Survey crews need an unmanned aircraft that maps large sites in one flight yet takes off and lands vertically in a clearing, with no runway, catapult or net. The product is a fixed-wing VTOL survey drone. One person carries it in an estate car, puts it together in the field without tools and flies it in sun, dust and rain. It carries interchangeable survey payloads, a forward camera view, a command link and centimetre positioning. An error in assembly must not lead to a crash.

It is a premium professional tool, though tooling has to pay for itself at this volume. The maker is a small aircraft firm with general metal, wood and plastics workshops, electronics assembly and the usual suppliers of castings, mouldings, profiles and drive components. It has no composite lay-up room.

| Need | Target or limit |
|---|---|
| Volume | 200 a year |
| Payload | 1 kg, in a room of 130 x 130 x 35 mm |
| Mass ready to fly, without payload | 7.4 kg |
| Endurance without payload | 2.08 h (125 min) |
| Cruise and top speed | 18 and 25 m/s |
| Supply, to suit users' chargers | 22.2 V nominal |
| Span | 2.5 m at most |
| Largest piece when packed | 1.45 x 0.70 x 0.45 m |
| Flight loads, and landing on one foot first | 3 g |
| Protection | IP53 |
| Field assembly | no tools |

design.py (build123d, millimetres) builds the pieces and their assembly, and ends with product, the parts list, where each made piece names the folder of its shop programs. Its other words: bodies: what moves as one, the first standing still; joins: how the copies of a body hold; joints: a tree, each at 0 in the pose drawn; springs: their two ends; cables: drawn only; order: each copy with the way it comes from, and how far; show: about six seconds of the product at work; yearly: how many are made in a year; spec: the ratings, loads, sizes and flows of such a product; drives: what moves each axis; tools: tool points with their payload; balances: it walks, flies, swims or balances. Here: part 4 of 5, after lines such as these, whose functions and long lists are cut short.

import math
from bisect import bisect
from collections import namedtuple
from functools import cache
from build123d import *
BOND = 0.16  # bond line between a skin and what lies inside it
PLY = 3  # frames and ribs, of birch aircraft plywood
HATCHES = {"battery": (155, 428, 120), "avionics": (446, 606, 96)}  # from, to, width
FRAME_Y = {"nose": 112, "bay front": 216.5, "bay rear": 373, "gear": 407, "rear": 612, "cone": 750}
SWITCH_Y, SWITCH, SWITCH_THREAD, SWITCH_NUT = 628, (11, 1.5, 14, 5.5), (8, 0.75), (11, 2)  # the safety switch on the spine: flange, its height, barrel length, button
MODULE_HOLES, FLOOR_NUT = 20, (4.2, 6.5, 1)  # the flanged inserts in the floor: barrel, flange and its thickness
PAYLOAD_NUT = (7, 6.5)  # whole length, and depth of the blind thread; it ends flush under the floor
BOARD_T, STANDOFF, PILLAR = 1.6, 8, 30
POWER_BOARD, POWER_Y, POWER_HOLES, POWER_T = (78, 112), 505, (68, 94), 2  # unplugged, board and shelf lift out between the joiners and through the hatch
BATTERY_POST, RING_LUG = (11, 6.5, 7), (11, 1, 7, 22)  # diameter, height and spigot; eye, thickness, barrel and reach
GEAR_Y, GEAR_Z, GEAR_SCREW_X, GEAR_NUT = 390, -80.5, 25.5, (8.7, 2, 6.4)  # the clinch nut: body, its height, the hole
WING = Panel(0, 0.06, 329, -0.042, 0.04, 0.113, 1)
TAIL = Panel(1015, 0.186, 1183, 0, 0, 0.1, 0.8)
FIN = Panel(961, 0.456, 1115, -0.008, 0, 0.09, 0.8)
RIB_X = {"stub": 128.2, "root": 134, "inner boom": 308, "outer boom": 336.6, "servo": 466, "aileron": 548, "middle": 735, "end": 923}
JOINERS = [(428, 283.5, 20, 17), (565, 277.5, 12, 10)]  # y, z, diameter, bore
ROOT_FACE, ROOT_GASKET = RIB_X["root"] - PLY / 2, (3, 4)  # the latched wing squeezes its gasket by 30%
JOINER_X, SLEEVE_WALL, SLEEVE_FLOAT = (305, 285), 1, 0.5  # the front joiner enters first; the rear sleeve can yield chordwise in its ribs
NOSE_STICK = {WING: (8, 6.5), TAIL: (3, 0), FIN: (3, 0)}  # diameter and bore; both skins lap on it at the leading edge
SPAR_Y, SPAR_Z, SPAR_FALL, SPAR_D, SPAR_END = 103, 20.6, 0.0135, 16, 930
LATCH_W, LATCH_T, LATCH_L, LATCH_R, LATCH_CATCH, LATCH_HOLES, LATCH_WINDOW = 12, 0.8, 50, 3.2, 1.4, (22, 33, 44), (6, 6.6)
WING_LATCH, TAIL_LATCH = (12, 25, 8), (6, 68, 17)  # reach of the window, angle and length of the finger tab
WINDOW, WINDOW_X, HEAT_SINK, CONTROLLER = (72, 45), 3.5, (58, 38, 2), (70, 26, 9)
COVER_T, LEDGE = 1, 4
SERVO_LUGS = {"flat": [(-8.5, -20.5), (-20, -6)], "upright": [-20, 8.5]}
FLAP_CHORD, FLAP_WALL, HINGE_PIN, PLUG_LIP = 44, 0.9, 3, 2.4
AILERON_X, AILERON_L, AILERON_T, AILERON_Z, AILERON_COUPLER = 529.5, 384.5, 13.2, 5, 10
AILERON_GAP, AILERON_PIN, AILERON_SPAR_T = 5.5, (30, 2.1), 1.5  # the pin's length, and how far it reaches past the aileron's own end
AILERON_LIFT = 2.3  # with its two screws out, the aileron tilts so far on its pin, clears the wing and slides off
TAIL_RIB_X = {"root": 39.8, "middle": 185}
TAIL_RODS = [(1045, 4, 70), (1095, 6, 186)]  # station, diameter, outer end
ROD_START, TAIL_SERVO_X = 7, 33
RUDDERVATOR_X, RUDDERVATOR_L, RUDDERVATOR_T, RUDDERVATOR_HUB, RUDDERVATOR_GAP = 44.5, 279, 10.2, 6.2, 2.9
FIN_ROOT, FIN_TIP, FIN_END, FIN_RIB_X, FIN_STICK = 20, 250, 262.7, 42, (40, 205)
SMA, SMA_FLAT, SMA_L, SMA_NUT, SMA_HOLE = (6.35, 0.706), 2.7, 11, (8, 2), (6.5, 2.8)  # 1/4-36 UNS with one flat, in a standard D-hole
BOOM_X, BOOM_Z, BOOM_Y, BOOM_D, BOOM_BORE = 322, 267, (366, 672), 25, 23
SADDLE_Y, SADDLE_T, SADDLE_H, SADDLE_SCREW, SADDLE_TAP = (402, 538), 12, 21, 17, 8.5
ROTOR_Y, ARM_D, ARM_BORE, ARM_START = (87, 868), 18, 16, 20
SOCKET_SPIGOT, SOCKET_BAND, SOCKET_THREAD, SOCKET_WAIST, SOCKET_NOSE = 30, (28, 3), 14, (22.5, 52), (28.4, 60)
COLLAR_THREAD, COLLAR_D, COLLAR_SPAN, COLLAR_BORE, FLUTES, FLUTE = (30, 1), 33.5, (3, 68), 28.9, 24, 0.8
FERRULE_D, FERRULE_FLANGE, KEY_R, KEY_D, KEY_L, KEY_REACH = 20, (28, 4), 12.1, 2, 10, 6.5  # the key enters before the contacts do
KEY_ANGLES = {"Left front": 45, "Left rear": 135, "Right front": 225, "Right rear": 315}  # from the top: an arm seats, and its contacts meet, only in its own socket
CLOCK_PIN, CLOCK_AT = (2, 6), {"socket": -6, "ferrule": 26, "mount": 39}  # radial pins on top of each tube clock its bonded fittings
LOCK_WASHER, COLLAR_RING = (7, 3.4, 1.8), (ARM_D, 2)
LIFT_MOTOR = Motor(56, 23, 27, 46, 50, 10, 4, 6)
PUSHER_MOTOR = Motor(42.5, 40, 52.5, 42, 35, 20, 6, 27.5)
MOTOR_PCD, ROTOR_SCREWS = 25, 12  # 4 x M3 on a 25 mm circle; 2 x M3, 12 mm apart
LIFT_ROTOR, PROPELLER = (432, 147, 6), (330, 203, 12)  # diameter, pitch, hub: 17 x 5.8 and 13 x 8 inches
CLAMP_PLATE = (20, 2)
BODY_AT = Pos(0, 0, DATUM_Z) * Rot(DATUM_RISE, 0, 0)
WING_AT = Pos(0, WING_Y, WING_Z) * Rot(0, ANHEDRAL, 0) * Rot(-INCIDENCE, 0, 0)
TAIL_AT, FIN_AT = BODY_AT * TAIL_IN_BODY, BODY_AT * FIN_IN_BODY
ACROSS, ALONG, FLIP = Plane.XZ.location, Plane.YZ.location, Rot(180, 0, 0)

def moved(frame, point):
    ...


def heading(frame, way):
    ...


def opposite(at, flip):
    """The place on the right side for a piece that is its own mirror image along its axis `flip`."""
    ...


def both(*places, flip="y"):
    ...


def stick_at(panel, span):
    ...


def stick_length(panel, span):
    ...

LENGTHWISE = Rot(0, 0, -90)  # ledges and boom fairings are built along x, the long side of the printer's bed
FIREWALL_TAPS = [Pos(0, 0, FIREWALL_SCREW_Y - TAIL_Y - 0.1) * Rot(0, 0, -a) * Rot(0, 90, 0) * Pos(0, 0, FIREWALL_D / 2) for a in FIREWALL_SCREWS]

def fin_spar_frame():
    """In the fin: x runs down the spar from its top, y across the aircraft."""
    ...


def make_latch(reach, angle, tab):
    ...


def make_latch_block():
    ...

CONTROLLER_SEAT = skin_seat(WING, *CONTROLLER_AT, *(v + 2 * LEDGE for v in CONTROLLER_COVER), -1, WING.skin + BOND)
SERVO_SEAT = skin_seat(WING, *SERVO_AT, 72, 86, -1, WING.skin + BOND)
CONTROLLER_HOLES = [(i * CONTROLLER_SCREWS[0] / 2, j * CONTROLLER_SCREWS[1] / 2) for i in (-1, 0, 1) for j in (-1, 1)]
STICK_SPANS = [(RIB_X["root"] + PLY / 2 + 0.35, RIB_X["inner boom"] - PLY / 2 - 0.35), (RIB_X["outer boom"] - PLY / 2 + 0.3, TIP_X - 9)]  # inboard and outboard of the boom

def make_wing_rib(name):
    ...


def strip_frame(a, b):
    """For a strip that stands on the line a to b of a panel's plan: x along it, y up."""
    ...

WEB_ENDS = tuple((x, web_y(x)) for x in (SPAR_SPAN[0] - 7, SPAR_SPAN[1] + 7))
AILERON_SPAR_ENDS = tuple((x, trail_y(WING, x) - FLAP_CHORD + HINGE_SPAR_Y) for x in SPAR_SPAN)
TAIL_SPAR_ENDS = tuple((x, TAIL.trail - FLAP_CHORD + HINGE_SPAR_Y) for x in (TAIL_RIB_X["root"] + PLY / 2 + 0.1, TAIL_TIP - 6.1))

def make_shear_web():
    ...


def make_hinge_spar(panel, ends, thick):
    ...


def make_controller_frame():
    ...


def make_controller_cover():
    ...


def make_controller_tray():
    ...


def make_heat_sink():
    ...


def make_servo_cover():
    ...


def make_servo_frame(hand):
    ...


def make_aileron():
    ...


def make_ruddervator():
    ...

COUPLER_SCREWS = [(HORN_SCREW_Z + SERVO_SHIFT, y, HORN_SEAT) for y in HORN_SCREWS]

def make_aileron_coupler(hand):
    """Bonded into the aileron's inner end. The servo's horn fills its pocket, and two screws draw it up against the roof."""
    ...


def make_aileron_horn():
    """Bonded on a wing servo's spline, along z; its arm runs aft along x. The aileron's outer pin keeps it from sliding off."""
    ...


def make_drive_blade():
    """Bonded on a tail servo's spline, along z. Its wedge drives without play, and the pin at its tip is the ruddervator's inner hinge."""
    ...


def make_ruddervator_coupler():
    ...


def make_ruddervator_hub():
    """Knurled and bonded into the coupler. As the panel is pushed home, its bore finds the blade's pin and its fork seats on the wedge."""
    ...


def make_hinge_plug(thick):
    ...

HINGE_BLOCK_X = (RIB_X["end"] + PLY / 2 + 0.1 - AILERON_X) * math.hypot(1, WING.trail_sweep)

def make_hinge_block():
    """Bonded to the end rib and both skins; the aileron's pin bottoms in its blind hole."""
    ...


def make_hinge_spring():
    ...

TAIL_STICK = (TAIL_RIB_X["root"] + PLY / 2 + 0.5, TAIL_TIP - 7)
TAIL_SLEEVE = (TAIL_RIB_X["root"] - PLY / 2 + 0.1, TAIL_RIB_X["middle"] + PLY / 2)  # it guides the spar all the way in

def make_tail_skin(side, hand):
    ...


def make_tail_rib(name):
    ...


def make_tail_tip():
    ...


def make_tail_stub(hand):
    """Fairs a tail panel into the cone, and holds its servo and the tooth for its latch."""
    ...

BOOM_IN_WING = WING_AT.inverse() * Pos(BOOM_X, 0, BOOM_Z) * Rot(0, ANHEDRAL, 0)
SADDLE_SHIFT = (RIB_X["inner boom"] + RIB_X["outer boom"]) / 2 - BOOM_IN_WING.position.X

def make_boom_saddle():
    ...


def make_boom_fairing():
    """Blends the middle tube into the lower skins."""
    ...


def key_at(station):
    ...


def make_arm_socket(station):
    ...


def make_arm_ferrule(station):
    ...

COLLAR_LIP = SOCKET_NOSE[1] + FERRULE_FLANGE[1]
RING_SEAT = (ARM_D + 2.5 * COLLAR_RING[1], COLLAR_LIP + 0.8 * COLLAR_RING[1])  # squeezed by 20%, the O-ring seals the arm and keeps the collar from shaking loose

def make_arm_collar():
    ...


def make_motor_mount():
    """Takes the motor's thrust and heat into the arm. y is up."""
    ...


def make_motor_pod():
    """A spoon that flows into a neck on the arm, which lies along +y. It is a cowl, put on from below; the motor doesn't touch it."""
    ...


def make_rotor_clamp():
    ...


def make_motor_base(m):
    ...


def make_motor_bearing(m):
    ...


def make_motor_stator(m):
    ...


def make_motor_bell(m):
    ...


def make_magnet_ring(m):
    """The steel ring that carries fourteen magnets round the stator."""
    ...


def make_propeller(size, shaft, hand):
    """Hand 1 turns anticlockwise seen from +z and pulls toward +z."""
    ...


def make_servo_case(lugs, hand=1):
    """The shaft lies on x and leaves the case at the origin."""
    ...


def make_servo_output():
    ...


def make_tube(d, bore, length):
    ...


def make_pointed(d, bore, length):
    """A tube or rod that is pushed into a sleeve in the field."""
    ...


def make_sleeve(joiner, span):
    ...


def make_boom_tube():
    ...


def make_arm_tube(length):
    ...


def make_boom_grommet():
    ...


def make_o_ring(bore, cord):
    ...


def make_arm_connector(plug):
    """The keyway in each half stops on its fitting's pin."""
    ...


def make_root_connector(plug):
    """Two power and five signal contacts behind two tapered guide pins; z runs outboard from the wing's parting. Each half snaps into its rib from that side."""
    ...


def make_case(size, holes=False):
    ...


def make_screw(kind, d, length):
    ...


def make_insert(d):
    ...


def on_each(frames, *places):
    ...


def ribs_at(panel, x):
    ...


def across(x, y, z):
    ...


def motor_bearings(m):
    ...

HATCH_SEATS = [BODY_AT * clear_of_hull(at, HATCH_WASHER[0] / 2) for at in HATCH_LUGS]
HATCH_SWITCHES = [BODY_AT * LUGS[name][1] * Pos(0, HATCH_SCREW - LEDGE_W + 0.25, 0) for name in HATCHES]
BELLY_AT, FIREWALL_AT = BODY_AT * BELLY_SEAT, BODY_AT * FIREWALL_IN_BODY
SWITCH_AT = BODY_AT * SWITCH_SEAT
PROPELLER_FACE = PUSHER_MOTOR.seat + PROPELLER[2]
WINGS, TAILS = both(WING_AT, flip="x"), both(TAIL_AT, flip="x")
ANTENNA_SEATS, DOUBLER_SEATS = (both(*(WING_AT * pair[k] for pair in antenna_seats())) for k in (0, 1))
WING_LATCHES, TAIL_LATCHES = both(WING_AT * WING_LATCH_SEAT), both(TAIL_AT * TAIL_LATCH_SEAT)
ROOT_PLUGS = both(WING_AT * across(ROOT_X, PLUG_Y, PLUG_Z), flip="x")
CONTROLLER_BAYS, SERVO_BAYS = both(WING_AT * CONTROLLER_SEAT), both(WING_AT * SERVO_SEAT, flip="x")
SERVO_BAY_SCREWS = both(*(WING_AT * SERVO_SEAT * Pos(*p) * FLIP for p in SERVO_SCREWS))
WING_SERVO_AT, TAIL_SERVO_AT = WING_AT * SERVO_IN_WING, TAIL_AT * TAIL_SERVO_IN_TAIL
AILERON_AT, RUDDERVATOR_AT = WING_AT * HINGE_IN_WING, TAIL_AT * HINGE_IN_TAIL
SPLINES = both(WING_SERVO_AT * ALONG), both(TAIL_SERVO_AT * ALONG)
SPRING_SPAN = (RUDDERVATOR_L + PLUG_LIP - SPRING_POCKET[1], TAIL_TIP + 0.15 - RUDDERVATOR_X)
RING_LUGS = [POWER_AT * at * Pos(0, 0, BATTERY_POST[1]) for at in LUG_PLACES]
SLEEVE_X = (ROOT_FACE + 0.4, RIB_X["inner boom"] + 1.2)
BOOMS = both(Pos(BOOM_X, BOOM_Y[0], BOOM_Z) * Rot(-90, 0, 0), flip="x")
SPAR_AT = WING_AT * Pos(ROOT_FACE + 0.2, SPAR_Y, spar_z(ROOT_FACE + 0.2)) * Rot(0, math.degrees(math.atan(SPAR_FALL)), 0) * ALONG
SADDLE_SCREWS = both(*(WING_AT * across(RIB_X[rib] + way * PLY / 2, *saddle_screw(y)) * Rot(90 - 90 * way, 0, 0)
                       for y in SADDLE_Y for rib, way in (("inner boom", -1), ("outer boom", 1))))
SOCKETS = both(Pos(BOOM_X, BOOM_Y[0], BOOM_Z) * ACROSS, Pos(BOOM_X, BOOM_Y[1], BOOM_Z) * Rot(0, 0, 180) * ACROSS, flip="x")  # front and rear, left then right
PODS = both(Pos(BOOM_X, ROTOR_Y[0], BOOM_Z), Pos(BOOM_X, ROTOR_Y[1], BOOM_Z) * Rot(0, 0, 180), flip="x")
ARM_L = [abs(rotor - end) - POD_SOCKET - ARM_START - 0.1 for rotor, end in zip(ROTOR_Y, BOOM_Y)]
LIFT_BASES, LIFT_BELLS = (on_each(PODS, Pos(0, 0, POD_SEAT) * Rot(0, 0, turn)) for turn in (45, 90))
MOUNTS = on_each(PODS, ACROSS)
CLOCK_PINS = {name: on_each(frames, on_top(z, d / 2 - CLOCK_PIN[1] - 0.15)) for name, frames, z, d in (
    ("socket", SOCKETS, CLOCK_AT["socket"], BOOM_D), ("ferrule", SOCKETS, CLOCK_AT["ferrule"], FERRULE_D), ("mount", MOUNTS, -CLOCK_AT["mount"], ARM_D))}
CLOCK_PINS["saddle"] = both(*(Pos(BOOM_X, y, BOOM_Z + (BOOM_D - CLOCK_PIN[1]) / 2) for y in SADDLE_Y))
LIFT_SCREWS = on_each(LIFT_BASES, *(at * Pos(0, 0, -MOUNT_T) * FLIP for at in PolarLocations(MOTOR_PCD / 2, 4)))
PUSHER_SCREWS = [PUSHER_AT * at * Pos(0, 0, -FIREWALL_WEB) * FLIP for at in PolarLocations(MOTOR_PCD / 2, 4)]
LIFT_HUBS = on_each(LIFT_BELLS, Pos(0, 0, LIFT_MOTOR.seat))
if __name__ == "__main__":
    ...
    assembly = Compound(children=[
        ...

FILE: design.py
        *[at * make_wing_rib("inner boom") for at in ribs_at(WING_AT, RIB_X["inner boom"])],  # Inner boom rib
        *[at * make_wing_rib("outer boom") for at in ribs_at(WING_AT, RIB_X["outer boom"])],  # Outer boom rib
        *[at * make_wing_rib("servo") for at in ribs_at(WING_AT, RIB_X["servo"])],  # Servo rib
        *[at * make_wing_rib("aileron") for at in ribs_at(WING_AT, RIB_X["aileron"])],  # Aileron rib
        *[at * make_wing_rib("middle") for at in ribs_at(WING_AT, RIB_X["middle"])],  # Middle rib
        *[at * make_wing_rib("end") for at in ribs_at(WING_AT, RIB_X["end"])],  # End rib
        *[at * make_tube(SPAR_D, SPAR_D - 2, SPAR_END - ROOT_FACE) for at in both(SPAR_AT)],  # Spar tube
        *[at * make_tube(*NOSE_STICK[WING], stick_length(WING, STICK_SPANS[0])) for at in both(WING_AT * stick_at(WING, STICK_SPANS[0]))],  # Inner nose stick
        *[at * make_tube(*NOSE_STICK[WING], stick_length(WING, STICK_SPANS[1])) for at in both(WING_AT * stick_at(WING, STICK_SPANS[1]))],  # Outer nose stick
        *[at * make_sleeve(JOINERS[0][2], SLEEVE_X) for at in both(across(SLEEVE_X[0], *JOINERS[0][:2]))],  # Front sleeve
        *[at * make_sleeve(JOINERS[1][2], SLEEVE_X) for at in both(across(SLEEVE_X[0], *JOINERS[1][:2]))],  # Rear sleeve
        *[at * make_shear_web() for at in both(WING_AT * strip_frame(*WEB_ENDS), flip="z")],  # Shear web
        *[at * make_hinge_spar(WING, AILERON_SPAR_ENDS, AILERON_SPAR_T) for at in both(WING_AT * strip_frame(*AILERON_SPAR_ENDS), flip="z")],  # Aileron spar
        *[at * make_root_connector(True) for at in ROOT_PLUGS],  # Wing plug
        *[at * make_latch(*WING_LATCH) for at in WING_LATCHES],  # Wing latch
        *[at * make_latch_block() for at in on_each(WING_LATCHES, Pos(0, 0, -WING.skin - BOND)) + on_each(TAIL_LATCHES, Pos(0, 0, -TAIL.skin - BOND))],  # Latch block
        *[at * make_screw("TAPPING", 2.2, 6.5) for at in on_each(WING_LATCHES + TAIL_LATCHES, *(Pos(x, 0, LATCH_T) for x in LATCH_HOLES))],  # Latch screw
        *[at * make_controller_frame() for at in CONTROLLER_BAYS],  # Controller frame
        *[at * Pos(0, 0, -COVER_T / 2) * make_controller_cover() for at in CONTROLLER_BAYS],  # Controller cover
        *[at * FLIP * make_insert(2.5) for at in on_each(CONTROLLER_BAYS, *(Pos(*p) for p in CONTROLLER_HOLES))],  # Controller insert
        *[at * FLIP * make_screw("ISO7380", 2.5, 5) for at in on_each(CONTROLLER_BAYS, *(Pos(*p, -COVER_T) for p in CONTROLLER_HOLES))],  # Controller screw
        *[at * Pos(WINDOW_X, 0, 0) * make_controller_tray() for at in CONTROLLER_BAYS],  # Controller tray
        *[at * Pos(WINDOW_X, 0, PLY - HEAT_SINK[2]) * make_heat_sink() for at in CONTROLLER_BAYS],  # Heat sink
        *[at * make_case(CONTROLLER) for at in on_each(CONTROLLER_BAYS, *(Pos(WINDOW_X, s * (CONTROLLER[1] + 1) / 2, PLY) for s in (-1, 1)))],  # Lift controller
        SERVO_BAYS[0] * make_servo_frame(1),  # Left servo frame-1
        SERVO_BAYS[1] * make_servo_frame(-1),  # Right servo frame-1
        *[at * make_servo_cover() for at in both(WING_AT * SERVO_SEAT * Pos(0, 0, -COVER_T / 2), flip="z")],  # Servo cover
        *[at * make_insert(2.5) for at in SERVO_BAY_SCREWS],  # Servo cover insert
        *[at * Pos(0, 0, COVER_T) * make_screw("ISO7380", 2.5, 5) for at in SERVO_BAY_SCREWS],  # Servo cover screw
        WING_SERVO_AT * make_servo_case("flat"),  # Left aileron servo-1
        opposite(WING_SERVO_AT, "x") * make_servo_case("flat", -1),  # Right aileron servo-1
        SPLINES[0][0] * make_servo_output(),  # Left servo output-1
        SPLINES[0][1] * make_servo_output(),  # Right servo output-1
        *[at * make_aileron_horn() for at in SPLINES[0]],  # Aileron horn
        *[at * make_screw("TAPPING", 2.2, 6.5) for at in both(*(WING_SERVO_AT * Pos(*p, -1.8) * FLIP for p in SERVO_LUGS["flat"]))],  # Wing servo screw
        *[at * make_aileron() for at in both(AILERON_AT, flip="z")],  # Aileron
        AILERON_AT * make_aileron_coupler(1),  # Left aileron coupler-1
        opposite(AILERON_AT, "x") * make_aileron_coupler(-1),  # Right aileron coupler-1
        *[at * make_screw("ISO7380", 2.5, 6) for at in both(*(AILERON_AT * Pos(*p) for p in COUPLER_SCREWS))],  # Coupler screw
        *[at * make_hinge_plug(AILERON_T) for at in both(AILERON_AT * Pos(AILERON_L, 0, 0), flip="z")],  # Aileron plug
        *[at * make_tube(HINGE_PIN, 0, AILERON_PIN[0]) for at in both(AILERON_AT * across(AILERON_L - AILERON_PIN[1], 0, 0))],  # Aileron pin
        *[at * make_hinge_block() for at in both(AILERON_AT * Pos(HINGE_BLOCK_X, 0, 0), flip="z")],  # Hinge block

        *[at * make_boom_tube() for at in BOOMS],  # Boom tube
        *[at * make_boom_grommet() for at in BOOMS],  # Boom grommet
        *[at * make_boom_saddle() for at in both(*(WING_AT * BOOM_IN_WING * Pos(SADDLE_SHIFT, y, 0) * ACROSS for y in SADDLE_Y), flip="z")],  # Boom saddle
        *[at * make_screw("ISO7380", 3, 10) for at in SADDLE_SCREWS],  # Saddle screw
        *[at * LENGTHWISE.inverse() * make_boom_fairing() for at in both(WING_AT * BOOM_IN_WING, flip="x")],  # Boom fairing
        SOCKETS[0] * make_arm_socket("Left front"),  # Left front arm socket-1
        SOCKETS[1] * make_arm_socket("Left rear"),  # Left rear arm socket-1
        SOCKETS[2] * make_arm_socket("Right front"),  # Right front arm socket-1
        SOCKETS[3] * make_arm_socket("Right rear"),  # Right rear arm socket-1
        *[at * make_arm_connector(False) for at in SOCKETS],  # Boom connector
        *[at * make_arm_connector(True) for at in SOCKETS],  # Arm connector
        SOCKETS[0] * make_arm_ferrule("Left front"),  # Left front arm ferrule-1
        SOCKETS[1] * make_arm_ferrule("Left rear"),  # Left rear arm ferrule-1
        SOCKETS[2] * make_arm_ferrule("Right front"),  # Right front arm ferrule-1
        SOCKETS[3] * make_arm_ferrule("Right rear"),  # Right rear arm ferrule-1
        *[at * key_at(station) * Pos(0, 0, -KEY_REACH) * make_tube(KEY_D, 0, KEY_L) for at, station in zip(SOCKETS, KEY_ANGLES)],  # Key pin
        *[at * make_tube(CLOCK_PIN[0], 0, CLOCK_PIN[1]) for places in CLOCK_PINS.values() for at in places],  # Clocking pin
        *[at * make_arm_collar() for at in SOCKETS],  # Arm collar
        *[at * Pos(0, 0, (COLLAR_LIP + RING_SEAT[1]) / 2) * make_o_ring(*COLLAR_RING) for at in SOCKETS],  # Collar O-ring
        *[at * Pos(0, 0, ARM_START) * make_arm_tube(ARM_L[0]) for at in SOCKETS[::2]],  # Front arm tube
        *[at * Pos(0, 0, ARM_START) * make_arm_tube(ARM_L[1]) for at in SOCKETS[1::2]],  # Rear arm tube
        *[at * make_motor_mount() for at in MOUNTS],  # Motor mount
        *[at * make_motor_pod() for at in PODS],  # Motor pod
        *[at * make_motor_base(LIFT_MOTOR) for at in LIFT_BASES],  # Lift motor base
        *[at * make_motor_stator(LIFT_MOTOR) for at in LIFT_BASES],  # Lift stator
        *[at * make_motor_bearing(LIFT_MOTOR) for at in on_each(LIFT_BASES, *motor_bearings(LIFT_MOTOR))],  # Lift bearing
        *[at * make_motor_bell(LIFT_MOTOR) for at in LIFT_BELLS],  # Lift bell
        *[at * make_magnet_ring(LIFT_MOTOR) for at in LIFT_BELLS],  # Lift magnet ring
        *[at * make_tube(*LOCK_WASHER) for at in LIFT_SCREWS + PUSHER_SCREWS],  # Lock washer
        *[at * Pos(0, 0, LOCK_WASHER[2]) * make_screw("ISO4762", 3, 8) for at in LIFT_SCREWS],  # Lift motor screw
        *[LIFT_HUBS[k] * make_propeller(LIFT_ROTOR, LIFT_MOTOR.shaft, 1) for k in (1, 2)],  # Anticlockwise rotor
        *[LIFT_HUBS[k] * make_propeller(LIFT_ROTOR, LIFT_MOTOR.shaft, -1) for k in (0, 3)],  # Clockwise rotor
        *[at * Pos(0, 0, LIFT_ROTOR[2]) * make_rotor_clamp() for at in LIFT_HUBS],  # Rotor clamp
        *[at * Pos(0, 0, LIFT_ROTOR[2] + CLAMP_PLATE[1]) * make_screw("ISO4762", 3, 12) for at in on_each(LIFT_HUBS, *GridLocations(ROTOR_SCREWS, 0, 2, 1))],  # Rotor screw

        TAILS[0] * make_tail_stub(1),  # Left tail stub-1
        TAILS[1] * make_tail_stub(-1),  # Right tail stub-1
        *[at * make_pointed(TAIL_RODS[0][1], 0, TAIL_RODS[0][2] - ROD_START) for at in both(TAIL_AT * across(ROD_START, TAIL_RODS[0][0], 0))],  # Tail peg
        *[at * make_pointed(TAIL_RODS[1][1], 4, TAIL_RODS[1][2] - ROD_START) for at in both(TAIL_AT * across(ROD_START, TAIL_RODS[1][0], 0))],  # Tail spar
        *[at * make_servo_case("upright") for at in both(TAIL_SERVO_AT, flip="z")],  # Tail servo
        *[at * make_servo_output() for at in SPLINES[1]],  # Tail servo output
        *[at * make_drive_blade() for at in SPLINES[1]],  # Drive blade
        *[at * make_screw("TAPPING", 2.2, 6.5) for at in both(*(TAIL_SERVO_AT * across(0, y, 0) for y in SERVO_LUGS["upright"]))],  # Tail servo screw

        TAILS[0] * make_tail_skin(1, 1),  # Left upper tail skin-1
        TAILS[1] * make_tail_skin(1, -1),  # Right upper tail skin-1
        TAILS[0] * make_tail_skin(-1, 1),  # Left lower tail skin-1
        TAILS[1] * make_tail_skin(-1, -1),  # Right lower tail skin-1
        *[at * make_tail_rib("root") for at in ribs_at(TAIL_AT, TAIL_RIB_X["root"])],  # Tail root rib
        *[at * make_tail_rib("middle") for at in ribs_at(TAIL_AT, TAIL_RIB_X["middle"])],  # Tail middle rib
        *[at * make_hinge_spar(TAIL, TAIL_SPAR_ENDS, PLY) for at in both(TAIL_AT * strip_frame(*TAIL_SPAR_ENDS), flip="z")],  # Tail hinge spar
        *[at * make_sleeve(TAIL_RODS[1][1], TAIL_SLEEVE) for at in both(TAIL_AT * across(TAIL_SLEEVE[0], TAIL_RODS[1][0], 0))],  # Tail spar sleeve
        *[at * make_tube(*NOSE_STICK[TAIL], stick_length(TAIL, TAIL_STICK)) for at in both(TAIL_AT * stick_at(TAIL, TAIL_STICK))],  # Tail nose stick
        *[at * make_tail_tip() for at in both(TAIL_AT, flip="z")],  # Tail tip
        *[at * make_latch(*TAIL_LATCH) for at in TAIL_LATCHES],  # Tail latch
        *[at * make_ruddervator() for at in both(RUDDERVATOR_AT, flip="z")],  # Ruddervator
        *[at * make_ruddervator_coupler() for at in both(RUDDERVATOR_AT, flip="z")],  # Ruddervator coupler
        *[at * make_ruddervator_hub() for at in both(RUDDERVATOR_AT * ALONG)],  # Ruddervator hub
        *[at * make_hinge_plug(RUDDERVATOR_T) for at in both(RUDDERVATOR_AT * Pos(RUDDERVATOR_L, 0, 0), flip="z")],  # Ruddervator plug
        *[at * make_tube(HINGE_PIN, 0, 20) for at in both(RUDDERVATOR_AT * across(RUDDERVATOR_L - 10, 0, 0))],  # Ruddervator pin
        *[at * make_hinge_spring() for at in both(RUDDERVATOR_AT * across(SPRING_SPAN[0], 0, 0))],  # Hinge spring
    ])


# ---- The product

GREY, DARK_GREY, BLACK = "#a9b0b4 paint", "#7d8488 paint", "black paint"
SIDES = {1: "Left", 2: "Right"}
LEDGES = [f"{hatch.capitalize()} hatch ledge" for hatch in HATCHES]
ROTORS = ["left front rotor", "left rear rotor", "right front rotor", "right rear rotor"]
ROTOR_COPIES = ["Clockwise rotor-1", "Anticlockwise rotor-1", "Anticlockwise rotor-2", "Clockwise rotor-2"]
LIFT_UNIT = "brushless outrunner motor 5010, 400 KV, 6S, 40 A peak, shaft 4, sensorless"
PUSHER_UNIT = "brushless outrunner motor 3520, 500 KV, 6S, 50 A peak, shaft 6, sensorless"
SERVO_UNIT = "8 mm digital servo, 8 V, 1.7 A at stall, 0.78 N m, 600 deg/s, metal gears, potentiometer, ball-raced 25T spline, "
ANTENNA_UNIT = "dipole antenna 184 long with friction knuckle, SMA, 1.4 GHz"
SWITCH_UNIT = "push button switch 8 mm with lamp and panel seal, IP67, 5 V, M8 x 0.75"
CONTROLLER_UNIT = "brushless speed controller 60 A, 6S, with active brake and leads"


def copies(name, count=1, k=1):
    """The k-th set of count copies."""
    return [f"{name}-{count * (k - 1) + i + 1}" for i in range(count)]


def made(material, finish, *names, **more):
    return {name: {"folder": name.lower().replace(" ", "_"), "material": material, "finish": finish, **more} for name in names}


def handed_names(*names):
    return [f"{side} {name}" for name in names for side in SIDES.values()]


def station_names(name):
    return [f"{station} {name}" for station in KEY_ANGLES]


def standard(size, *names, finish="stainless steel"):
    return {name: {"bought": size, "finish": finish} for name in names}


def unit(size, material, finish, grams, *threads):
    return {"bought": size, "material": material, "finish": finish, "grams": grams, **({"threads": list(threads)} if threads else {})}


def thread(male, d, pitch, z0, z1, x=0, y=0):
    return {"male": male, "d": d, "pitch": pitch, "from": [x, y, z0], "to": [x, y, z1]}


def carbon(d, bore, length, finish="black plastic", more=""):
    size = f"tube {d:g} x {bore:g}" if bore else f"rod {d:g}"
    return unit(f"carbon fibre {size}, cut to {length:.0f}{more}", "carbon fibre", finish, round(0.00122 * (d * d - bore * bore) * length, 1))


def nose_stick(panel, span):
    (d, bore), length = NOSE_STICK[panel], stick_length(panel, span)
    size = f"tube {d:g} x {bore:g}" if bore else f"rod {d:g}"
    return unit(f"ASA {size}, cut to {length:.0f}", "ASA", "#3c3f42 plastic", round(0.00084 * (d * d - bore * bore) * length, 1))


def module(size, grams):
    return unit(size, "aluminium 6061-T6", "black paint", grams)


def motor(name, size, grams, bell_finish, *bell_threads):
    taps = [thread(False, 3, 0.5, 0, 4, *tuple(at.position)[:2]) for at in PolarLocations(MOTOR_PCD / 2, 4)]
    return {f"{name} motor base": unit(size, "aluminium 6061-T6", "black paint", grams[0], *taps), f"{name} stator": unit(size, "copper", "copper", grams[1]),
            f"{name} bearing": unit(size, "bearing steel 100Cr6", "steel", grams[2]), f"{name} magnet ring": unit(size, "mild steel S235", "#26282b paint", grams[3]),
            f"{name} bell": unit(size, "aluminium 6061-T6", bell_finish, grams[4], *bell_threads)}


def servo(size):
    return unit(SERVO_UNIT + size, "aluminium 6061-T6", "black paint", 12.8)


def servo_output(size):
    return unit(SERVO_UNIT + size, "stainless steel 303", "steel", 0.8)


PIECES = {
    **made("ASA", GREY, "Lower shell", "Upper shell", "Battery hatch", "Avionics hatch", "Camera mount", "Chin cover", "Antenna boss", "Belly cover", "Fin shoe",
           *handed_names("fin skin", "upper fairing", "lower fairing", "upper skin", "inner skin", "outer skin", "wing tip", "aileron coupler", "tail stub",
                         "upper tail skin", "lower tail skin"),
           "Controller cover", "Servo cover", "Aileron", "Aileron plug", "Boom fairing", "Motor pod", "Tail tip", "Ruddervator", "Ruddervator coupler", "Ruddervator plug"),
    **made("ASA", "#3c3f42 plastic", "Front tail frame", "Rear tail frame", "Tail sleeve", "Battery chock", *LEDGES, "Chin frame", "Belly frame", "Latch block", "Antenna doubler",
           "Controller frame", *handed_names("servo frame"), "Seam strip", "Compass cradle", "Shear web", "Aileron spar", "Hinge block"),
    **made("ABS V0", "black plastic", "Terminal guard"),
    **made("plywood", BLACK, "Bay front frame", "Bay rear frame", "Floor", "Battery stop", "Bay wall", "Controller tray"),
    **made("plywood", "plywood", "Nose frame", "Gear frame", "Rear frame", "Cone frame", "Side rail", "Avionics shelf", "Gear brace", "Fin nose rib", "Fin rear rib", "Stub rib",
           "Root rib", "Inner boom rib", "Outer boom rib", "Servo rib", "Aileron rib", "Middle rib", "End rib", "Tail root rib", "Tail middle rib",
           "Tail hinge spar"),
    **made("aluminium 6061-T6", "aluminium", "Gear plate", "Gear saddle", "Root doubler", "Boom doubler", "Boom saddle", *station_names("arm ferrule"), "Motor mount"),
    **made("aluminium 6061-T6", GREY, "Firewall"),
    **made("aluminium 7075-T6", GREY, "Landing bow"), **made("aluminium 7075-T6", "aluminium", "Ruddervator hub", "Fin spar"),
    **made("aluminium 7075-T6", "black anodised aluminium", "Drive blade", "Aileron horn"),
    **made("stainless steel 304", "stainless steel", "Latch keeper", "Hinge spring"),
    **made("aluminium 6061-T6", DARK_GREY, "Antenna base"),
    **made("aluminium 6061-T6", "black anodised aluminium", *station_names("arm socket"), threads=[thread(True, *COLLAR_THREAD, SOCKET_THREAD, SOCKET_BAND[1] + 1)]),
    **made("aluminium 6063-T6", DARK_GREY, "Arm collar", threads=[thread(False, *COLLAR_THREAD, COLLAR_SPAN[0], SOCKET_THREAD)]),
    **made("aluminium 5052-H32", "aluminium", "Heat sink", "Rotor clamp"),
    **made("stainless spring steel 301", DARK_GREY, "Wing latch", "Tail latch", flexible=True),
    **made("foam", "black rubber", "Battery pad", "Root gasket"),
    **made("rubber", "#7d8488 rubber", "Foot pad"),
    **made("FR4", "#1f6b3a plastic", "Power board", "Airspeed board"),

    "Front joiner": carbon(*JOINERS[0][2:], 2 * JOINER_X[0], more=" and chamfered"), "Rear joiner": carbon(*JOINERS[1][2:], 2 * JOINER_X[1], more=" and chamfered"),
    **{name: carbon(d + 2 * SLEEVE_WALL, d + 0.1, SLEEVE_X[1] - SLEEVE_X[0]) for name, (_, _, d, _) in zip(("Front sleeve", "Rear sleeve"), JOINERS)},
    "Spar tube": carbon(SPAR_D, SPAR_D - 2, SPAR_END - ROOT_FACE), "Boom tube": carbon(BOOM_D, BOOM_BORE, BOOM_Y[1] - BOOM_Y[0], GREY, ", slotted and drilled by its supplier"),
    **{name: carbon(ARM_D, ARM_BORE, length, GREY, " and drilled by its supplier") for name, length in zip(("Front arm tube", "Rear arm tube"), ARM_L)},
    **{name: carbon(d, bore, end - ROD_START, more=" and chamfered") for name, bore, (_, d, end) in zip(("Tail peg", "Tail spar"), (0, 4), TAIL_RODS)},
    "Tail spar sleeve": carbon(TAIL_RODS[1][1] + 2 * SLEEVE_WALL, TAIL_RODS[1][1] + 0.1, TAIL_SLEEVE[1] - TAIL_SLEEVE[0]),
    "Inner nose stick": nose_stick(WING, STICK_SPANS[0]), "Outer nose stick": nose_stick(WING, STICK_SPANS[1]),
    "Tail nose stick": nose_stick(TAIL, TAIL_STICK), "Fin nose stick": nose_stick(FIN, FIN_STICK),

    **motor("Lift", LIFT_UNIT, (18, 75, 1.5, 34, 20), "aluminium",
            *(thread(False, 3, 0.5, LIFT_MOTOR.seat, LIFT_MOTOR.seat - 5, x=s * ROTOR_SCREWS / 2) for s in (1, -1))),
    **motor("Pusher", PUSHER_UNIT, (22, 95, 2.5, 63, 30), "#3a3d42 paint", thread(True, 6, 1, PUSHER_MOTOR.seat + PUSHER_MOTOR.stud, PROPELLER_FACE - 2)),
    "Anticlockwise rotor": unit("carbon fibre propeller 17 x 5.8, CCW", "carbon fibre", "#303236 plastic", 28),
    "Clockwise rotor": unit("carbon fibre propeller 17 x 5.8, CW", "carbon fibre", "#303236 plastic", 28),
    "Pusher propeller": unit("carbon fibre propeller 13 x 8", "carbon fibre", "#303236 plastic", 28),
    "Left aileron servo": servo("flat lugs, left hand"), "Left servo output": servo_output("flat lugs, left hand"),
    "Right aileron servo": servo("flat lugs, right hand"), "Right servo output": servo_output("flat lugs, right hand"),
    "Tail servo": servo("upright lugs"), "Tail servo output": servo_output("upright lugs"),
    "Lift controller": unit(CONTROLLER_UNIT, "aluminium 6061-T6", "black paint", 32), "Pusher controller": unit(CONTROLLER_UNIT, "aluminium 6061-T6", "black paint", 32),
    "Battery": unit("lithium-ion battery pack 6S 22.2 V 27 Ah, 135 A steady, 270 A peak, with protection board and thermistor", "PVC", "#2b2e33 plastic", 2280),
    "Battery plug": unit("keyed anti-spark plug, two 8 mm female contacts, 300 A peak", "PA6", "red plastic", 20),
    "Battery socket": unit("keyed and shrouded panel socket with flange, two 8 mm male contacts, 300 A peak", "PA6", "red plastic", 20),
    "Safety switch": unit(SWITCH_UNIT, "stainless steel 303", "steel", 3.5, thread(True, *SWITCH_THREAD, -SWITCH[2], 0)), "Safety button": unit(SWITCH_UNIT, "PC", "red plastic", 0.2),
    "Switch nut": unit("panel nut M8 x 0.75, 11 across flats, 2 thick", "brass", "nickel", 0.9, thread(False, *SWITCH_THREAD, 0, -SWITCH_NUT[1])),
    "Hatch switch": unit("sealed microswitch 13 x 5.3 x 6.5 with short plunger and leads, IP67", "PA6", "black plastic", 1),
    "Battery terminal": unit("solder-in terminal M5, 11 x 6.5, tinned brass, 250 A peak", "brass", "nickel", 4.6, thread(False, 5, 0.8, BATTERY_POST[1], -POWER_T - 1)),
    "Ring lug": unit("tinned copper ring lug M5 for 8 AWG", "copper", "nickel", 2.5),
    "Lug sleeve": unit("adhesive-lined heat-shrink sleeve 12/4, 11 long", "PVC", "black plastic", 0.2),
    "Wing lead socket": unit("XT90 female connector, 2 poles, 90 A", "PA6", "yellow plastic", 7), "Wing lead plug": unit("XT90 male connector, 2 poles, 90 A", "PA6", "yellow plastic", 7),
    "Finned heat sink": unit("aluminium heat sink 22 x 36 x 7, four fins", "aluminium 6063-T6", "aluminium", 7.4),
    "Pitot tube": unit("pitot-static probe 5.5 x 81 with knurled sleeve and two barbs", "aluminium 6061-T6", "aluminium", 3.5),
    "Battery strap": unit("hook-and-loop battery strap 20 x 400", "fabric", "black fabric", 7),
    "Autopilot": unit("flight controller 5 V 3 W with three IMUs and barometer", "aluminium 6061-T6", "#3a3d42 paint", 62),
    "Damper": unit("self-adhesive silicone gel damper 10 x 5", "silicone", "#3070c0 rubber", 0.4),
    "Radio": module("video and data radio 12 V 6 W with fan, four antenna ports", 54), "RTK receiver": module("RTK GNSS receiver 5 V 1 W, two antenna ports for heading", 26),
    "Compass": module("GNSS antenna puck with compass, 5 V, CAN, on an adhesive pad", 26),
    "Nose camera": unit("4K nose camera 12 V 2 W, barrel 16", "aluminium 6061-T6", "black paint", 15),
    "Camera lens": unit("4K nose camera 12 V 2 W, barrel 16", "glass", "clear", 1),
    "Helix antenna": unit("GNSS helix antenna 25 x 55, SMA", "ABS", "black plastic", 16, thread(False, *SMA, 2.3, 7.5)),
    "Antenna knuckle": unit(ANTENNA_UNIT, "brass", "nickel", 6, thread(False, *SMA, 5, SMA_L + 0.5)), "Antenna rod": unit(ANTENNA_UNIT, "ABS", "black plastic", 12),
    **{name: unit("SMA bulkhead jack with flat, on coaxial lead", "brass", "gold", 2.5, thread(True, *SMA, SMA_L, 0)) for name in ("Helix jack", "Antenna jack")},
    "Jack nut": unit("SMA bulkhead nut 1/4-36, 8 across flats", "brass", "gold", 0.4, thread(False, *SMA, 0, SMA_NUT[1])),
    "Payload socket": unit("push-pull panel socket, 6 poles, 3 A", "PA6", "black plastic", 2),
    "Wing socket": unit("floating snap-in blind-mate socket, 2 poles 90 A and 5 signal poles", "PA6", "black plastic", 10),
    "Wing plug": unit("floating snap-in blind-mate plug with guide pins, 2 poles 90 A and 5 signal poles", "PA6", "black plastic", 10),
    "Boom connector": unit("round motor socket 18 with keyway, 3 poles, 60 A", "PA6", "yellow plastic", 5), "Arm connector": unit("round motor plug 18 with keyway, 3 poles, 60 A", "PA6", "yellow plastic", 5),
    "Battery hatch seal": unit("self-adhesive soft EPDM foam strip 4 x 3, 750 long", "foam", "black rubber", 1.2),
    "Avionics hatch seal": unit("self-adhesive soft EPDM foam strip 4 x 3, 480 long", "foam", "black rubber", 0.8),
    "Hatch washer": unit("EPDM sealing washer 3 x 9 x 1", "rubber EPDM", "black rubber", 0.1),
    "Boom grommet": unit("EPDM edge strip for 1 mm walls, 83 long", "rubber EPDM", "black rubber", 0.2),
    "Firewall grommet": unit("silicone sleeve 8 x 6.5, 8 long", "silicone", "black rubber", 0.2),
    **standard("ORING 18x2", "Collar O-ring", finish="black rubber"),

    # Motor screws have wedge-lock washers. Jack nuts and rotor, gear, saddle, socket and standoff screws go in with medium thread lock; firewall, chock,
    # terminal and coupler screws lie in ASA or ABS, which thread lock would crack, and are bought with a nylon patch
    "Gear nut": unit("self-clinching nut M5, body 8.7 x 2, for a 6.4 hole", "mild steel S235", "zinc steel", 0.9, thread(False, 5, 0.8, GEAR_NUT[1], 0.2 - PLY)),
    "Lock washer": unit("wedge-lock washer pair M3, 3.4 x 7 x 1.8, stainless", "stainless steel 316", "stainless steel", 0.3),
    **{name: unit("brass flanged insert M3, barrel 4.2 x 3, flange 6.5 x 1", "brass", "brass", 0.4, thread(False, 3, 0.5, FLOOR_NUT[2], -PLY)) for name in ("Floor insert", "Rail insert")},
    "Payload insert": unit("brass blind flanged insert M3, barrel 4.2 x 7, flange 6.5 x 1 set 3 from the open end", "brass", "brass", 0.7, thread(False, 3, 0.5, -PLY, PAYLOAD_NUT[1] - PLY)),
    "Standoff": unit("hexagon spacer M3 x 8, tapped through, 5.5 across flats, brass", "brass", "brass", 1.3, thread(False, 3, 0.5, 0, STANDOFF)),
    "Pillar": unit("male-female hexagon standoff M3 x 30 + 6, 5.5 across flats, aluminium", "aluminium", "aluminium", 2.1, thread(True, 3, 0.5, -0.75, -6), thread(False, 3, 0.5, PILLAR, PILLAR - 6)),
    **{name: unit(f"knurled thumb screw M3 x {length}, low, head 12 x 2.5", "stainless steel 303", "steel", grams, thread(True, 3, 0.5, 0, -length))
       for name, length, grams in (("Hatch screw", 6, 2.4), ("Chock screw", 14, 2.8))},
    **standard("ISO4762 M5x30", "Gear screw"), **standard("ISO4762 M3x12", "Rotor screw"), **standard("ISO4762 M3x8", "Pusher screw", "Lift motor screw"),
    **standard("ISO7380 M5x6", "Terminal screw"), **standard("ISO7380 M3x20", "Radio screw"), **standard("ISO7380 M3x16", "Receiver screw"),
    **standard("ISO7380 M3x10", "Saddle screw", "Gear saddle screw"), **standard("ISO7380 M3x8", "Shelf screw", "Socket screw"),
    **standard("ISO7380 M3x10", "Chin screw", finish="blackened stainless steel"),
    **standard("ISO7380 M3x6", "Standoff screw"), **standard("ISO7380 M3x5", "Board screw"), **standard("ISO7380 M2.5x8", "Antenna screw"), **standard("ISO7380 M2.5x6", "Belly screw", "Firewall screw", "Coupler screw"),
    **standard("ISO7380 M2.5x5", "Controller screw", "Servo cover screw"),
    **standard("TAPPING 2.2x6.5", "Latch screw", "Wing servo screw", "Tail servo screw"),
    **standard("INSERT M3x4", "Hatch insert", "Chin insert", finish="brass"),
    **standard("INSERT M2.5x4", "Belly insert", "Antenna insert", "Controller insert", "Servo cover insert", finish="brass"),
    **standard("ISO2338 3x30", "Aileron pin"), **standard("ISO2338 3x20", "Ruddervator pin"), **standard("ISO2338 2x10", "Key pin"), **standard("ISO2338 2x6", "Clocking pin"),
    **standard("ISO7089 M6", "Propeller washer"), **standard("ISO7040 M6", "Propeller nut"),
}


def bond(piece, *others, how="glue"):
    return [[piece, other, how] for other in others]


FRAMES = [f"{name.capitalize()} frame-1" for name in FRAME_Y]
TAIL_FRAMES, JOINER_COPIES, FIN_SKINS = ["Front tail frame-1", "Rear tail frame-1"], ["Front joiner-1", "Rear joiner-1"], ["Left fin skin-1", "Right fin skin-1"]
LEDGE_COPIES, SEAL_COPIES = [f"{name}-1" for name in LEDGES], ["Battery hatch seal-1", "Avionics hatch seal-1"]
ARM_SOCKETS, ARM_FERRULES = ([f"{name}-1" for name in station_names(piece)] for piece in ("arm socket", "arm ferrule"))
WING_RIBS = [f"{name.capitalize()} rib" for name in RIB_X if name != "stub"]

# Latch keepers and latch blocks are bonded to their skins on the bench; the wing's travel on its gasket takes up their scatter, 1 mm either way
# ASA is bonded to ASA with methacrylate, and to plywood, carbon and metal with elastic MS polymer; metal to carbon, over the anodising, with epoxy good for 120 C
# The skins grow 2 mm more than the carbon spar over 30 K: the spar is bonded only to the two boom ribs, and slides in the others
FUSELAGE_JOINS = [
    *bond("Lower shell-1", "Upper shell-1", *FRAMES, *TAIL_FRAMES, "Camera mount-1", "Chin frame-1", "Belly frame-1", "Tail sleeve-1", *copies("Bay wall", 2), *FIN_SKINS),
    *bond("Upper shell-1", *FRAMES, *TAIL_FRAMES, "Tail sleeve-1", "Antenna boss-1", "Compass cradle-1", *LEDGE_COPIES), *bond("Firewall-1", "Firewall grommet-1"),
    *(join for strip in copies("Seam strip", 2) for join in bond(strip, "Lower shell-1", "Upper shell-1")), *bond("Compass cradle-1", "Compass-1"),
    *bond("Floor-1", *FRAMES[:-1], *copies("Side rail", 2), *copies("Bay wall", 2), "Battery pad-1", *copies("Battery stop", 2), *copies("Floor insert", 5), *copies("Payload insert", 4)),
    *(join for plate in ("Gear plate-1", "Gear brace-1") for join in bond(plate, "Bay rear frame-1", "Gear frame-1")), *bond("Gear plate-1", *copies("Gear nut", 2), how="press"),
    *bond("Power board-1", *copies("Battery terminal", 2), *copies("Wing lead socket", 2), how="solder"), *([f"Wing lead socket-{k}", f"Wing lead plug-{k}", "press"] for k in SIDES),
    *bond("Bay rear frame-1", *copies("Payload socket", 3)), *bond("Landing bow-1", *copies("Foot pad", 2)),
    *bond("Camera mount-1", "Nose camera-1"), *bond("Chin cover-1", "Pitot tube-1"), *bond("Chin frame-1", *copies("Chin insert", 4), how="press"),
    *bond("Belly frame-1", *copies("Belly insert", 2), how="press"), *bond("Pusher controller-1", "Belly cover-1", "Finned heat sink-1"),
    *(join for k, ledge in enumerate(LEDGE_COPIES, 1) for join in bond(ledge, SEAL_COPIES[k - 1], f"Hatch switch-{k}") + bond(ledge, *copies("Hatch insert", 2, k), how="press")),
    *bond("Side rail-1", *copies("Rail insert", 2)), *bond("Power board-1", "Terminal guard-1"), *([f"Ring lug-{k}", f"Lug sleeve-{k}", "glue"] for k in SIDES),
    *bond("Battery socket-1", "Battery plug-1", how="press"), *bond("Battery-1", *copies("Battery strap", 2), how="tie"),
    *bond("Avionics shelf-1", *copies("Damper", 4)), *bond("Autopilot-1", *copies("Damper", 4)),
    *bond("Fin spar-1", TAIL_FRAMES[0], "Fin shoe-1"), *bond(FIN_SKINS[0], FIN_SKINS[1]),
    *(join for piece in ("Fin spar-1", "Fin nose rib-1", "Fin rear rib-1", "Fin nose stick-1", "Fin shoe-1") for join in bond(piece, *FIN_SKINS)),
]


def clock_pin(name, k):
    return f"Clocking pin-{4 * list(CLOCK_PINS).index(name) + k}"


def side_joins(k):
    side = SIDES[k]
    upper, inner, outer, roof, belly, top, under = (f"{side} {name}-1" for name in (
        "upper skin", "inner skin", "outer skin", "upper fairing", "lower fairing", "upper tail skin", "lower tail skin"))
    ribs, tail_ribs = [f"{rib}-{k}" for rib in WING_RIBS], [f"Tail root rib-{k}", f"Tail middle rib-{k}", f"Tail hinge spar-{k}"]
    sleeves, spars = [f"Front sleeve-{k}", f"Rear sleeve-{k}"], [f"Shear web-{k}", f"Aileron spar-{k}"]
    return [
        *bond(f"Side rail-{k}", *JOINER_COPIES, "Bay rear frame-1", "Gear frame-1"), *bond(f"Stub rib-{k}", *JOINER_COPIES, roof, belly, f"Latch keeper-{k}"), *bond("Upper shell-1", roof, belly, f"{side} tail stub-1"),
        *bond(roof, belly, f"Latch keeper-{k}"), *bond(belly, *copies("Antenna doubler", 2, k)),
        *([f"Antenna doubler-{(i + 1) // 2}", f"Antenna insert-{i}", "press"] for i in range(4 * k - 3, 4 * k + 1)),
        *bond(upper, inner, outer, *ribs, *spars, f"{side} wing tip-1", f"Latch block-{k}"), *bond(inner, *ribs[:2], f"Controller frame-{k}"),
        *bond(outer, *ribs[2:], *spars, f"{side} wing tip-1", f"{side} servo frame-1"), *bond(f"Spar tube-{k}", *ribs[1:3]), *bond(ribs[0], *sleeves, f"Root gasket-{k}"), *bond(ribs[1], *sleeves),
        *bond(f"Root doubler-{k}", ribs[0], sleeves[0]), *bond(f"Boom doubler-{k}", ribs[1], sleeves[0], f"Spar tube-{k}"),
        *bond(f"Inner nose stick-{k}", upper, inner), *bond(f"Outer nose stick-{k}", upper, outer, *ribs[2:]), *bond(spars[0], *ribs[4:]),
        *bond(f"Stub rib-{k}", f"Wing socket-{k}", how="snap"), *bond(ribs[0], f"Wing plug-{k}", how="snap"),
        *bond(f"Aileron horn-{k}", f"{side} servo output-1"), *bond(f"Drive blade-{k}", f"Tail servo output-{k}"),
        *bond(f"Wing latch-{k}", f"Latch keeper-{k}", how="snap"), *bond(f"Hinge block-{k}", f"End rib-{k}", upper, outer, f"Aileron pin-{k}"),
        *bond(f"Controller frame-{k}", *copies("Controller insert", 6, k), how="press"), *bond(f"{side} servo frame-1", *copies("Servo cover insert", 4, k), how="press"),
        *bond(f"Controller tray-{k}", f"Controller cover-{k}", *copies("Lift controller", 2, k)), *bond(f"Heat sink-{k}", *copies("Lift controller", 2, k)),
        *bond(f"Aileron-{k}", f"{side} aileron coupler-1", f"Aileron plug-{k}"),
        *bond(f"Boom tube-{k}", *copies("Boom saddle", 2, k), *ARM_SOCKETS[2 * k - 2:2 * k], f"Boom fairing-{k}", f"Boom grommet-{k}"),
        *([f"Boom saddle-{i}", clock_pin("saddle", i), "glue"] for i in (2 * k - 1, 2 * k)),
        *(join for rib in ribs[1:3] for join in bond(rib, *copies("Boom saddle", 2, k))),
        [TAIL_FRAMES[0], f"Tail peg-{k}", "glue"], [TAIL_FRAMES[1], f"Tail spar-{k}", "glue"], *bond(f"{side} tail stub-1", f"Tail peg-{k}", f"Tail spar-{k}"),
        *bond(top, under, *tail_ribs, f"Tail tip-{k}"), *bond(under, *tail_ribs, f"Tail tip-{k}", f"Latch block-{k + 2}"), *bond(f"Tail tip-{k}", f"Ruddervator pin-{k}"),
        *bond(f"Tail spar sleeve-{k}", *tail_ribs[:2]), *bond(f"Tail nose stick-{k}", top, under),
        *bond(f"Tail latch-{k}", f"{side} tail stub-1", how="snap"), *bond(f"Ruddervator-{k}", f"Ruddervator coupler-{k}", f"Ruddervator plug-{k}"),
        *bond(f"Ruddervator coupler-{k}", f"Ruddervator hub-{k}"),
    ]


def arm_tube(k):
    return f"{'Front' if k % 2 else 'Rear'} arm tube-{(k + 1) // 2}"


def arm_joins(k):
    return [*bond(arm_tube(k), ARM_FERRULES[k - 1], f"Arm connector-{k}", f"Motor mount-{k}", f"Motor pod-{k}", clock_pin("mount", k)),
            *bond(ARM_SOCKETS[k - 1], f"Boom connector-{k}", clock_pin("socket", k)), *bond(ARM_FERRULES[k - 1], f"Key pin-{k}", clock_pin("ferrule", k))]


def x_of(frame, sign=1):
    return heading(frame, (sign, 0, 0))


def y_of(frame, sign=1):
    return heading(frame, (0, sign, 0))


def z_of(frame, sign=1):
    return heading(frame, (0, 0, sign))


def put(names, way=None, travel=40):
    names = [names] if isinstance(names, str) else names
    return {"put": names, "from": [round(v, 5) for v in way], "travel": travel} if way else {"put": names}


def one_by_one(names, ways, travel=40):
    return [put(name, way, travel) for name, way in zip(names, ways)]


def aside(name, way, travel, *steps):
    """A group that is built on the bench and then brought in."""
    return [{"group": name, "steps": list(steps)}, put("@" + name, way, travel)]


ABOVE, BELOW, AHEAD, BEHIND = z_of(BODY_AT), z_of(BODY_AT, -1), y_of(BODY_AT, -1), y_of(BODY_AT)
FIN_SWEEP = x_of(FIN_AT * fin_spar_frame())

FUSELAGE_ORDER = [
    put("Lower shell-1"),
    *aside("chin frame", ABOVE, 100, put("Chin frame-1"), put(copies("Chin insert", 4), BELOW)),
    *aside("belly frame", ABOVE, 100, put("Belly frame-1"), put(copies("Belly insert", 2), z_of(BELLY_AT, -1))),
    *aside("gear box", ABOVE, 120, put("Bay rear frame-1"), put(copies("Payload socket", 3), BEHIND),
           *aside("gear plate", BEHIND, 40, put("Gear plate-1"), put(copies("Gear nut", 2), ABOVE)), put("Gear brace-1", BEHIND), put("Gear frame-1", BEHIND),
           put(copies("Gear saddle", 2), BELOW), put(copies("Gear saddle screw", 4), ABOVE)),
    put(["Nose frame-1", "Bay front frame-1", "Rear frame-1", "Cone frame-1", *TAIL_FRAMES, "Tail sleeve-1", "Camera mount-1"], ABOVE, 160),
    put(copies("Bay wall", 2), ABOVE, 140),
    *aside("deck", ABOVE, 140, put("Floor-1"), put(copies("Floor insert", 5), BELOW), put(copies("Payload insert", 4), ABOVE),
           put(["Side rail-2", "Radio-1", "RTK receiver-1", "Battery pad-1", *copies("Battery stop", 2), *copies("Standoff", 6)], ABOVE),
           put(copies("Radio screw", 2) + copies("Receiver screw", 2), ABOVE, 100), put(copies("Standoff screw", 6), BELOW), put("Airspeed board-1", ABOVE, 100),
           *aside("left rail", ABOVE, 100, put("Side rail-1"), put(copies("Rail insert", 2), (1, 0, 0)), put("Battery socket-1", (-1, 0, 0)), put(copies("Socket screw", 2), (-1, 0, 0))),
           *aside("power board", ABOVE, 100, put("Power board-1"), put(copies("Battery terminal", 2) + copies("Wing lead socket", 2), ABOVE), put("Terminal guard-1", ABOVE)),
           *(step for k in SIDES for step in ({"group": f"lug {k}", "steps": [put(f"Ring lug-{k}"), put(f"Lug sleeve-{k}", x_of(RING_LUGS[0]))]},
                                              {"put": [f"@lug {k}"], "path": [[10 * v for v in ABOVE], [-14 * v for v in x_of(RING_LUGS[0])], [100 * v for v in ABOVE]]})),
           put(copies("Terminal screw", 2) + copies("Wing lead plug", 2), ABOVE, 100),
           put(copies("Board screw", 2) + copies("Pillar", 4), ABOVE, 100), put("Avionics shelf-1", ABOVE, 60), put(copies("Shelf screw", 4) + copies("Damper", 4), ABOVE, 60),
           put("Autopilot-1", ABOVE, 60)),
    put(copies("Seam strip", 2), ABOVE, 120),
    *aside("roof", ABOVE, 120, put("Upper shell-1"), put("Antenna boss-1", ABOVE, 80), put("Helix jack-1", BELOW, 80), put("Jack nut-1", ABOVE), put("Helix antenna-1", ABOVE, 60),
           put(["Safety switch-1", "Safety button-1"], z_of(SWITCH_AT)), put("Switch nut-1", z_of(SWITCH_AT, -1)),
           *aside("compass", BELOW, 80, put("Compass cradle-1"), put("Compass-1", ABOVE)),
           put(LEDGE_COPIES, BELOW, 120), *one_by_one(copies("Hatch insert", 4), map(z_of, HATCH_SEATS)), put(SEAL_COPIES, ABOVE),
           *one_by_one(copies("Hatch switch", 2), map(y_of, HATCH_SWITCHES))),
    put(["Nose camera-1", "Camera lens-1"], AHEAD, 60),
    *aside("chin", BELOW, 80, put("Chin cover-1"), put("Pitot tube-1", BEHIND, 90)), put(copies("Chin screw", 4), BELOW, 80),
    *aside("belly", z_of(BELLY_AT, -1), 80, put("Belly cover-1"), put("Pusher controller-1", z_of(BELLY_AT)), put("Finned heat sink-1", z_of(BELLY_AT, -1))),
    put(copies("Belly screw", 2), z_of(BELLY_AT, -1), 60),
    *aside("pusher", BEHIND, 60, put("Firewall-1"), put("Firewall grommet-1", AHEAD, 60),
           put(["Pusher motor base-1", "Pusher stator-1", *copies("Pusher bearing", 2), "Pusher bell-1", "Pusher magnet ring-1"], BEHIND),
           put(copies("Lock washer", 4, 5), AHEAD, 60), put(copies("Pusher screw", 4), AHEAD, 60)),
    *one_by_one(copies("Firewall screw", 3), [z_of(FIREWALL_AT * at) for at in FIREWALL_TAPS]),
    put("Fin spar-1", FIN_SWEEP, 60), put("Fin nose rib-1", heading(BODY_AT, (1, 0, 0))), put("Fin rear rib-1", heading(BODY_AT, (1, 0, 0))),
    *aside("left fin skin", heading(BODY_AT, (0.8, 0, -0.6)), 60, put(FIN_SKINS[0]), put("Fin nose stick-1", (-1, 0, 0))),
    put(FIN_SKINS[1], heading(BODY_AT, (-0.8, 0, -0.6)), 60), put("Fin shoe-1", FIN_SWEEP),
    *aside("bow", BELOW, 120, put("Landing bow-1"), put(copies("Foot pad", 2), BELOW)), put(copies("Gear screw", 2), BELOW, 200),
    put(JOINER_COPIES, (1, 0, 0), 420),
]


def for_side(k, way):
    return (way[0] if k == 1 else -way[0], *way[1:])


def root_order(k):
    """What stays on the fuselage: wing root, antennas, tail stub and tail servo."""
    side, out, tail_out = SIDES[k], for_side(k, (1, 0, 0)), for_side(k, x_of(TAIL_AT))
    up, down = for_side(k, z_of(WING_AT)), for_side(k, z_of(WING_AT, -1))
    antennas = [step for i in (2 * k - 1, 2 * k) for way in [z_of(ANTENNA_SEATS[i - 1])] for step in (
        *aside(f"doubler {i}", z_of(ANTENNA_SEATS[i - 1], -1), 40, put(f"Antenna doubler-{i}"), put(copies("Antenna insert", 2, i), way)),
        *aside(f"antenna base {i}", way, 40, put(f"Antenna base-{i}"), put(f"Antenna jack-{i}", z_of(ANTENNA_SEATS[i - 1], -1)), put(f"Jack nut-{i + 1}", way)),
        put(copies("Antenna screw", 2, i), way))]
    return [
        *aside(f"stub {k}", out, 220, put(f"Stub rib-{k}"), put(f"Wing socket-{k}", for_side(k, x_of(WING_AT)))),
        *aside(f"lower fairing {k}", for_side(k, heading(WING_AT, (0.6, 0, -0.8))), 120, put(f"{side} lower fairing-1"), *antennas),
        *aside(f"upper fairing {k}", up, 80, put(f"{side} upper fairing-1"), put(f"Latch keeper-{k}", down, 60)),
        *({"put": [f"Antenna knuckle-{i}", f"Antenna rod-{i}"], "path": [[8 * v for v in z_of(ANTENNA_SEATS[i - 1])], [0, 45, -10]]} for i in (2 * k - 1, 2 * k)),
        put([f"Tail peg-{k}", f"Tail spar-{k}"], tail_out, 60), put(f"{side} tail stub-1", tail_out, 340),
        put([f"Tail servo-{k}", f"Tail servo output-{k}"], tail_out, 60), put(copies("Tail servo screw", 2, k), tail_out, 60), put(f"Drive blade-{k}", tail_out),
    ]

def wing_order(k):
    side, out, inboard = SIDES[k], for_side(k, (1, 0, 0)), for_side(k, (-1, 0, 0))
    span, up, down, along_spar = (for_side(k, way) for way in (x_of(WING_AT), z_of(WING_AT), z_of(WING_AT, -1), z_of(SPAR_AT)))
    bay, servo_bay, hinge = (for_side(k, way) for way in (z_of(WING_AT * CONTROLLER_SEAT, -1), z_of(WING_AT * SERVO_SEAT, -1), x_of(AILERON_AT)))
    into_bay, under_servo, over_servo = tuple(-v for v in bay), for_side(k, z_of(AILERON_AT, -1)), for_side(k, z_of(AILERON_AT))
    boom_up, latch_up = for_side(k, z_of(WING_AT * BOOM_IN_WING)), z_of(WING_LATCHES[k - 1])
    front, rear, bearing = 2 * k - 1, 2 * k, for_side(k, moved(AILERON_AT, (AILERON_L + PLUG_LIP / 2, 0, 0)))
    return aside(
        f"wing {k}", out, 220, put(f"Spar tube-{k}"), *(put(f"{rib}-{k}", along_spar, 850) for rib in (WING_RIBS[0], "Root doubler", "Boom doubler", *WING_RIBS[1:])),
        *aside(f"hinge block {k}", hinge, 40, put(f"Hinge block-{k}"), put(f"Aileron pin-{k}", tuple(-v for v in hinge))),
        put([f"Front sleeve-{k}", f"Rear sleeve-{k}"], inboard, 220), put(f"Wing plug-{k}", tuple(-v for v in span), 40), put([f"Shear web-{k}", f"Aileron spar-{k}"], down, 50),
        put(f"Outer nose stick-{k}", for_side(k, y_of(WING_AT, -1))),
        *aside(f"boom {k}", tuple(-v for v in boom_up), 60, put(f"Boom tube-{k}"), put(f"Boom grommet-{k}", (0, 0, 1)), put(copies("Boom saddle", 2, k), boom_up),
               put(ARM_SOCKETS[front - 1], (0, -1, 0)), put(ARM_SOCKETS[rear - 1], (0, 1, 0)),
               put([clock_pin(name, i) for name in ("saddle", "socket") for i in (front, rear)], (0, 0, 1)), put(f"Boom connector-{front}", (0, -1, 0), 80), put(f"Boom connector-{rear}", (0, 1, 0), 80)),
        *one_by_one(copies("Saddle screw", 4, k), [z_of(at) for at in SADDLE_SCREWS[4 * k - 4:]], 20),
        *aside(f"upper skin {k}", up, 60, put(f"{side} upper skin-1"), put([f"Latch block-{k}", f"Inner nose stick-{k}"], down), put(f"Wing latch-{k}", latch_up), put(copies("Latch screw", 3, k), latch_up)),
        *aside(f"inner skin {k}", down, 60, put(f"Controller frame-{k}"), put(copies("Controller insert", 6, k), bay), put(f"{side} inner skin-1", down)),
        *aside(f"outer skin {k}", down, 60, put(f"{side} servo frame-1"), put(copies("Servo cover insert", 4, k), servo_bay),
               put([f"{side} aileron servo-1", f"{side} servo output-1"], under_servo), put(copies("Wing servo screw", 2, k), under_servo),
               put(f"Aileron horn-{k}", hinge), put(f"{side} outer skin-1", down)),
        put(f"Boom fairing-{k}", tuple(-v for v in boom_up)),
        {"group": f"aileron {k}", "steps": [put(f"Aileron-{k}"), put(f"{side} aileron coupler-1", tuple(-v for v in hinge)), put(f"Aileron plug-{k}", hinge)]},
        {"put": [f"@aileron {k}"], "turn": {"at": list(bearing), "axis": list(for_side(k, y_of(AILERON_AT))), "angle": AILERON_LIFT * (1 if k == 1 else -1)},
         "path": [[-(PLUG_LIP + AILERON_PIN[1] + 0.5) * v for v in hinge], [80 * v for v in over_servo]]},
        put(copies("Coupler screw", 2, k), over_servo), put(f"{side} wing tip-1", span),
        put(f"Servo cover-{k}", servo_bay), put(copies("Servo cover screw", 4, k), servo_bay),
        *aside(f"controllers {k}", bay, 50, put(f"Controller cover-{k}"), put(f"Controller tray-{k}", into_bay), put(copies("Lift controller", 2, k), into_bay), put(f"Heat sink-{k}", bay)),
        put(copies("Controller screw", 6, k), bay), put(f"Root gasket-{k}", tuple(-v for v in span)))


def tail_order(k):
    side = SIDES[k]
    out, inboard, up, down = (for_side(k, way) for way in (x_of(TAIL_AT), x_of(TAIL_AT, -1), z_of(TAIL_AT), z_of(TAIL_AT, -1)))
    latch_way = z_of(TAIL_LATCHES[k - 1])
    return aside(
        f"tail {k}", out, 340, put(f"{side} lower tail skin-1"), put([f"Tail root rib-{k}", f"Tail middle rib-{k}"], up), put(f"Tail spar sleeve-{k}", inboard, 170),
        put([f"Tail hinge spar-{k}", f"Latch block-{k + 2}", f"Tail nose stick-{k}"], up),
        put(f"Tail latch-{k}", latch_way), put(copies("Latch screw", 3, k + 2), latch_way), put(f"{side} upper tail skin-1", up),
        *aside(f"ruddervator {k}", out, 320, put(f"Ruddervator-{k}"), put(f"Ruddervator coupler-{k}", inboard), put(f"Ruddervator hub-{k}", inboard), put(f"Ruddervator plug-{k}", out)),
        put(f"Hinge spring-{k}", out), *aside(f"tail tip {k}", out, 40, put(f"Tail tip-{k}"), put(f"Ruddervator pin-{k}", inboard)))


def arm_order(k):
    out, inboard = z_of(SOCKETS[k - 1]), z_of(SOCKETS[k - 1], -1)
    return aside(
        f"arm {k}", out, 80, put(arm_tube(k)), put(f"Motor mount-{k}", out, 60), put(clock_pin("mount", k), (0, 0, 1)), put(f"Motor pod-{k}", (0, 0, -1)),
        put(f"Arm collar-{k}", inboard, 80), put(f"Collar O-ring-{k}", inboard, 80), put(ARM_FERRULES[k - 1], inboard, 80),
        {**put(clock_pin("ferrule", k), (0, 0, 1)), "aside": {f"{name}-{k}": [40 * v for v in out] for name in ("Arm collar", "Collar O-ring")}}, put([f"Key pin-{k}", f"Arm connector-{k}"], inboard, 80),
        put([f"Lift motor base-{k}", f"Lift stator-{k}", *copies("Lift bearing", 2, k), f"Lift bell-{k}", f"Lift magnet ring-{k}"], (0, 0, 1)),
        put(copies("Lock washer", 4, k), (0, 0, -1)), put(copies("Lift motor screw", 4, k), (0, 0, -1)))
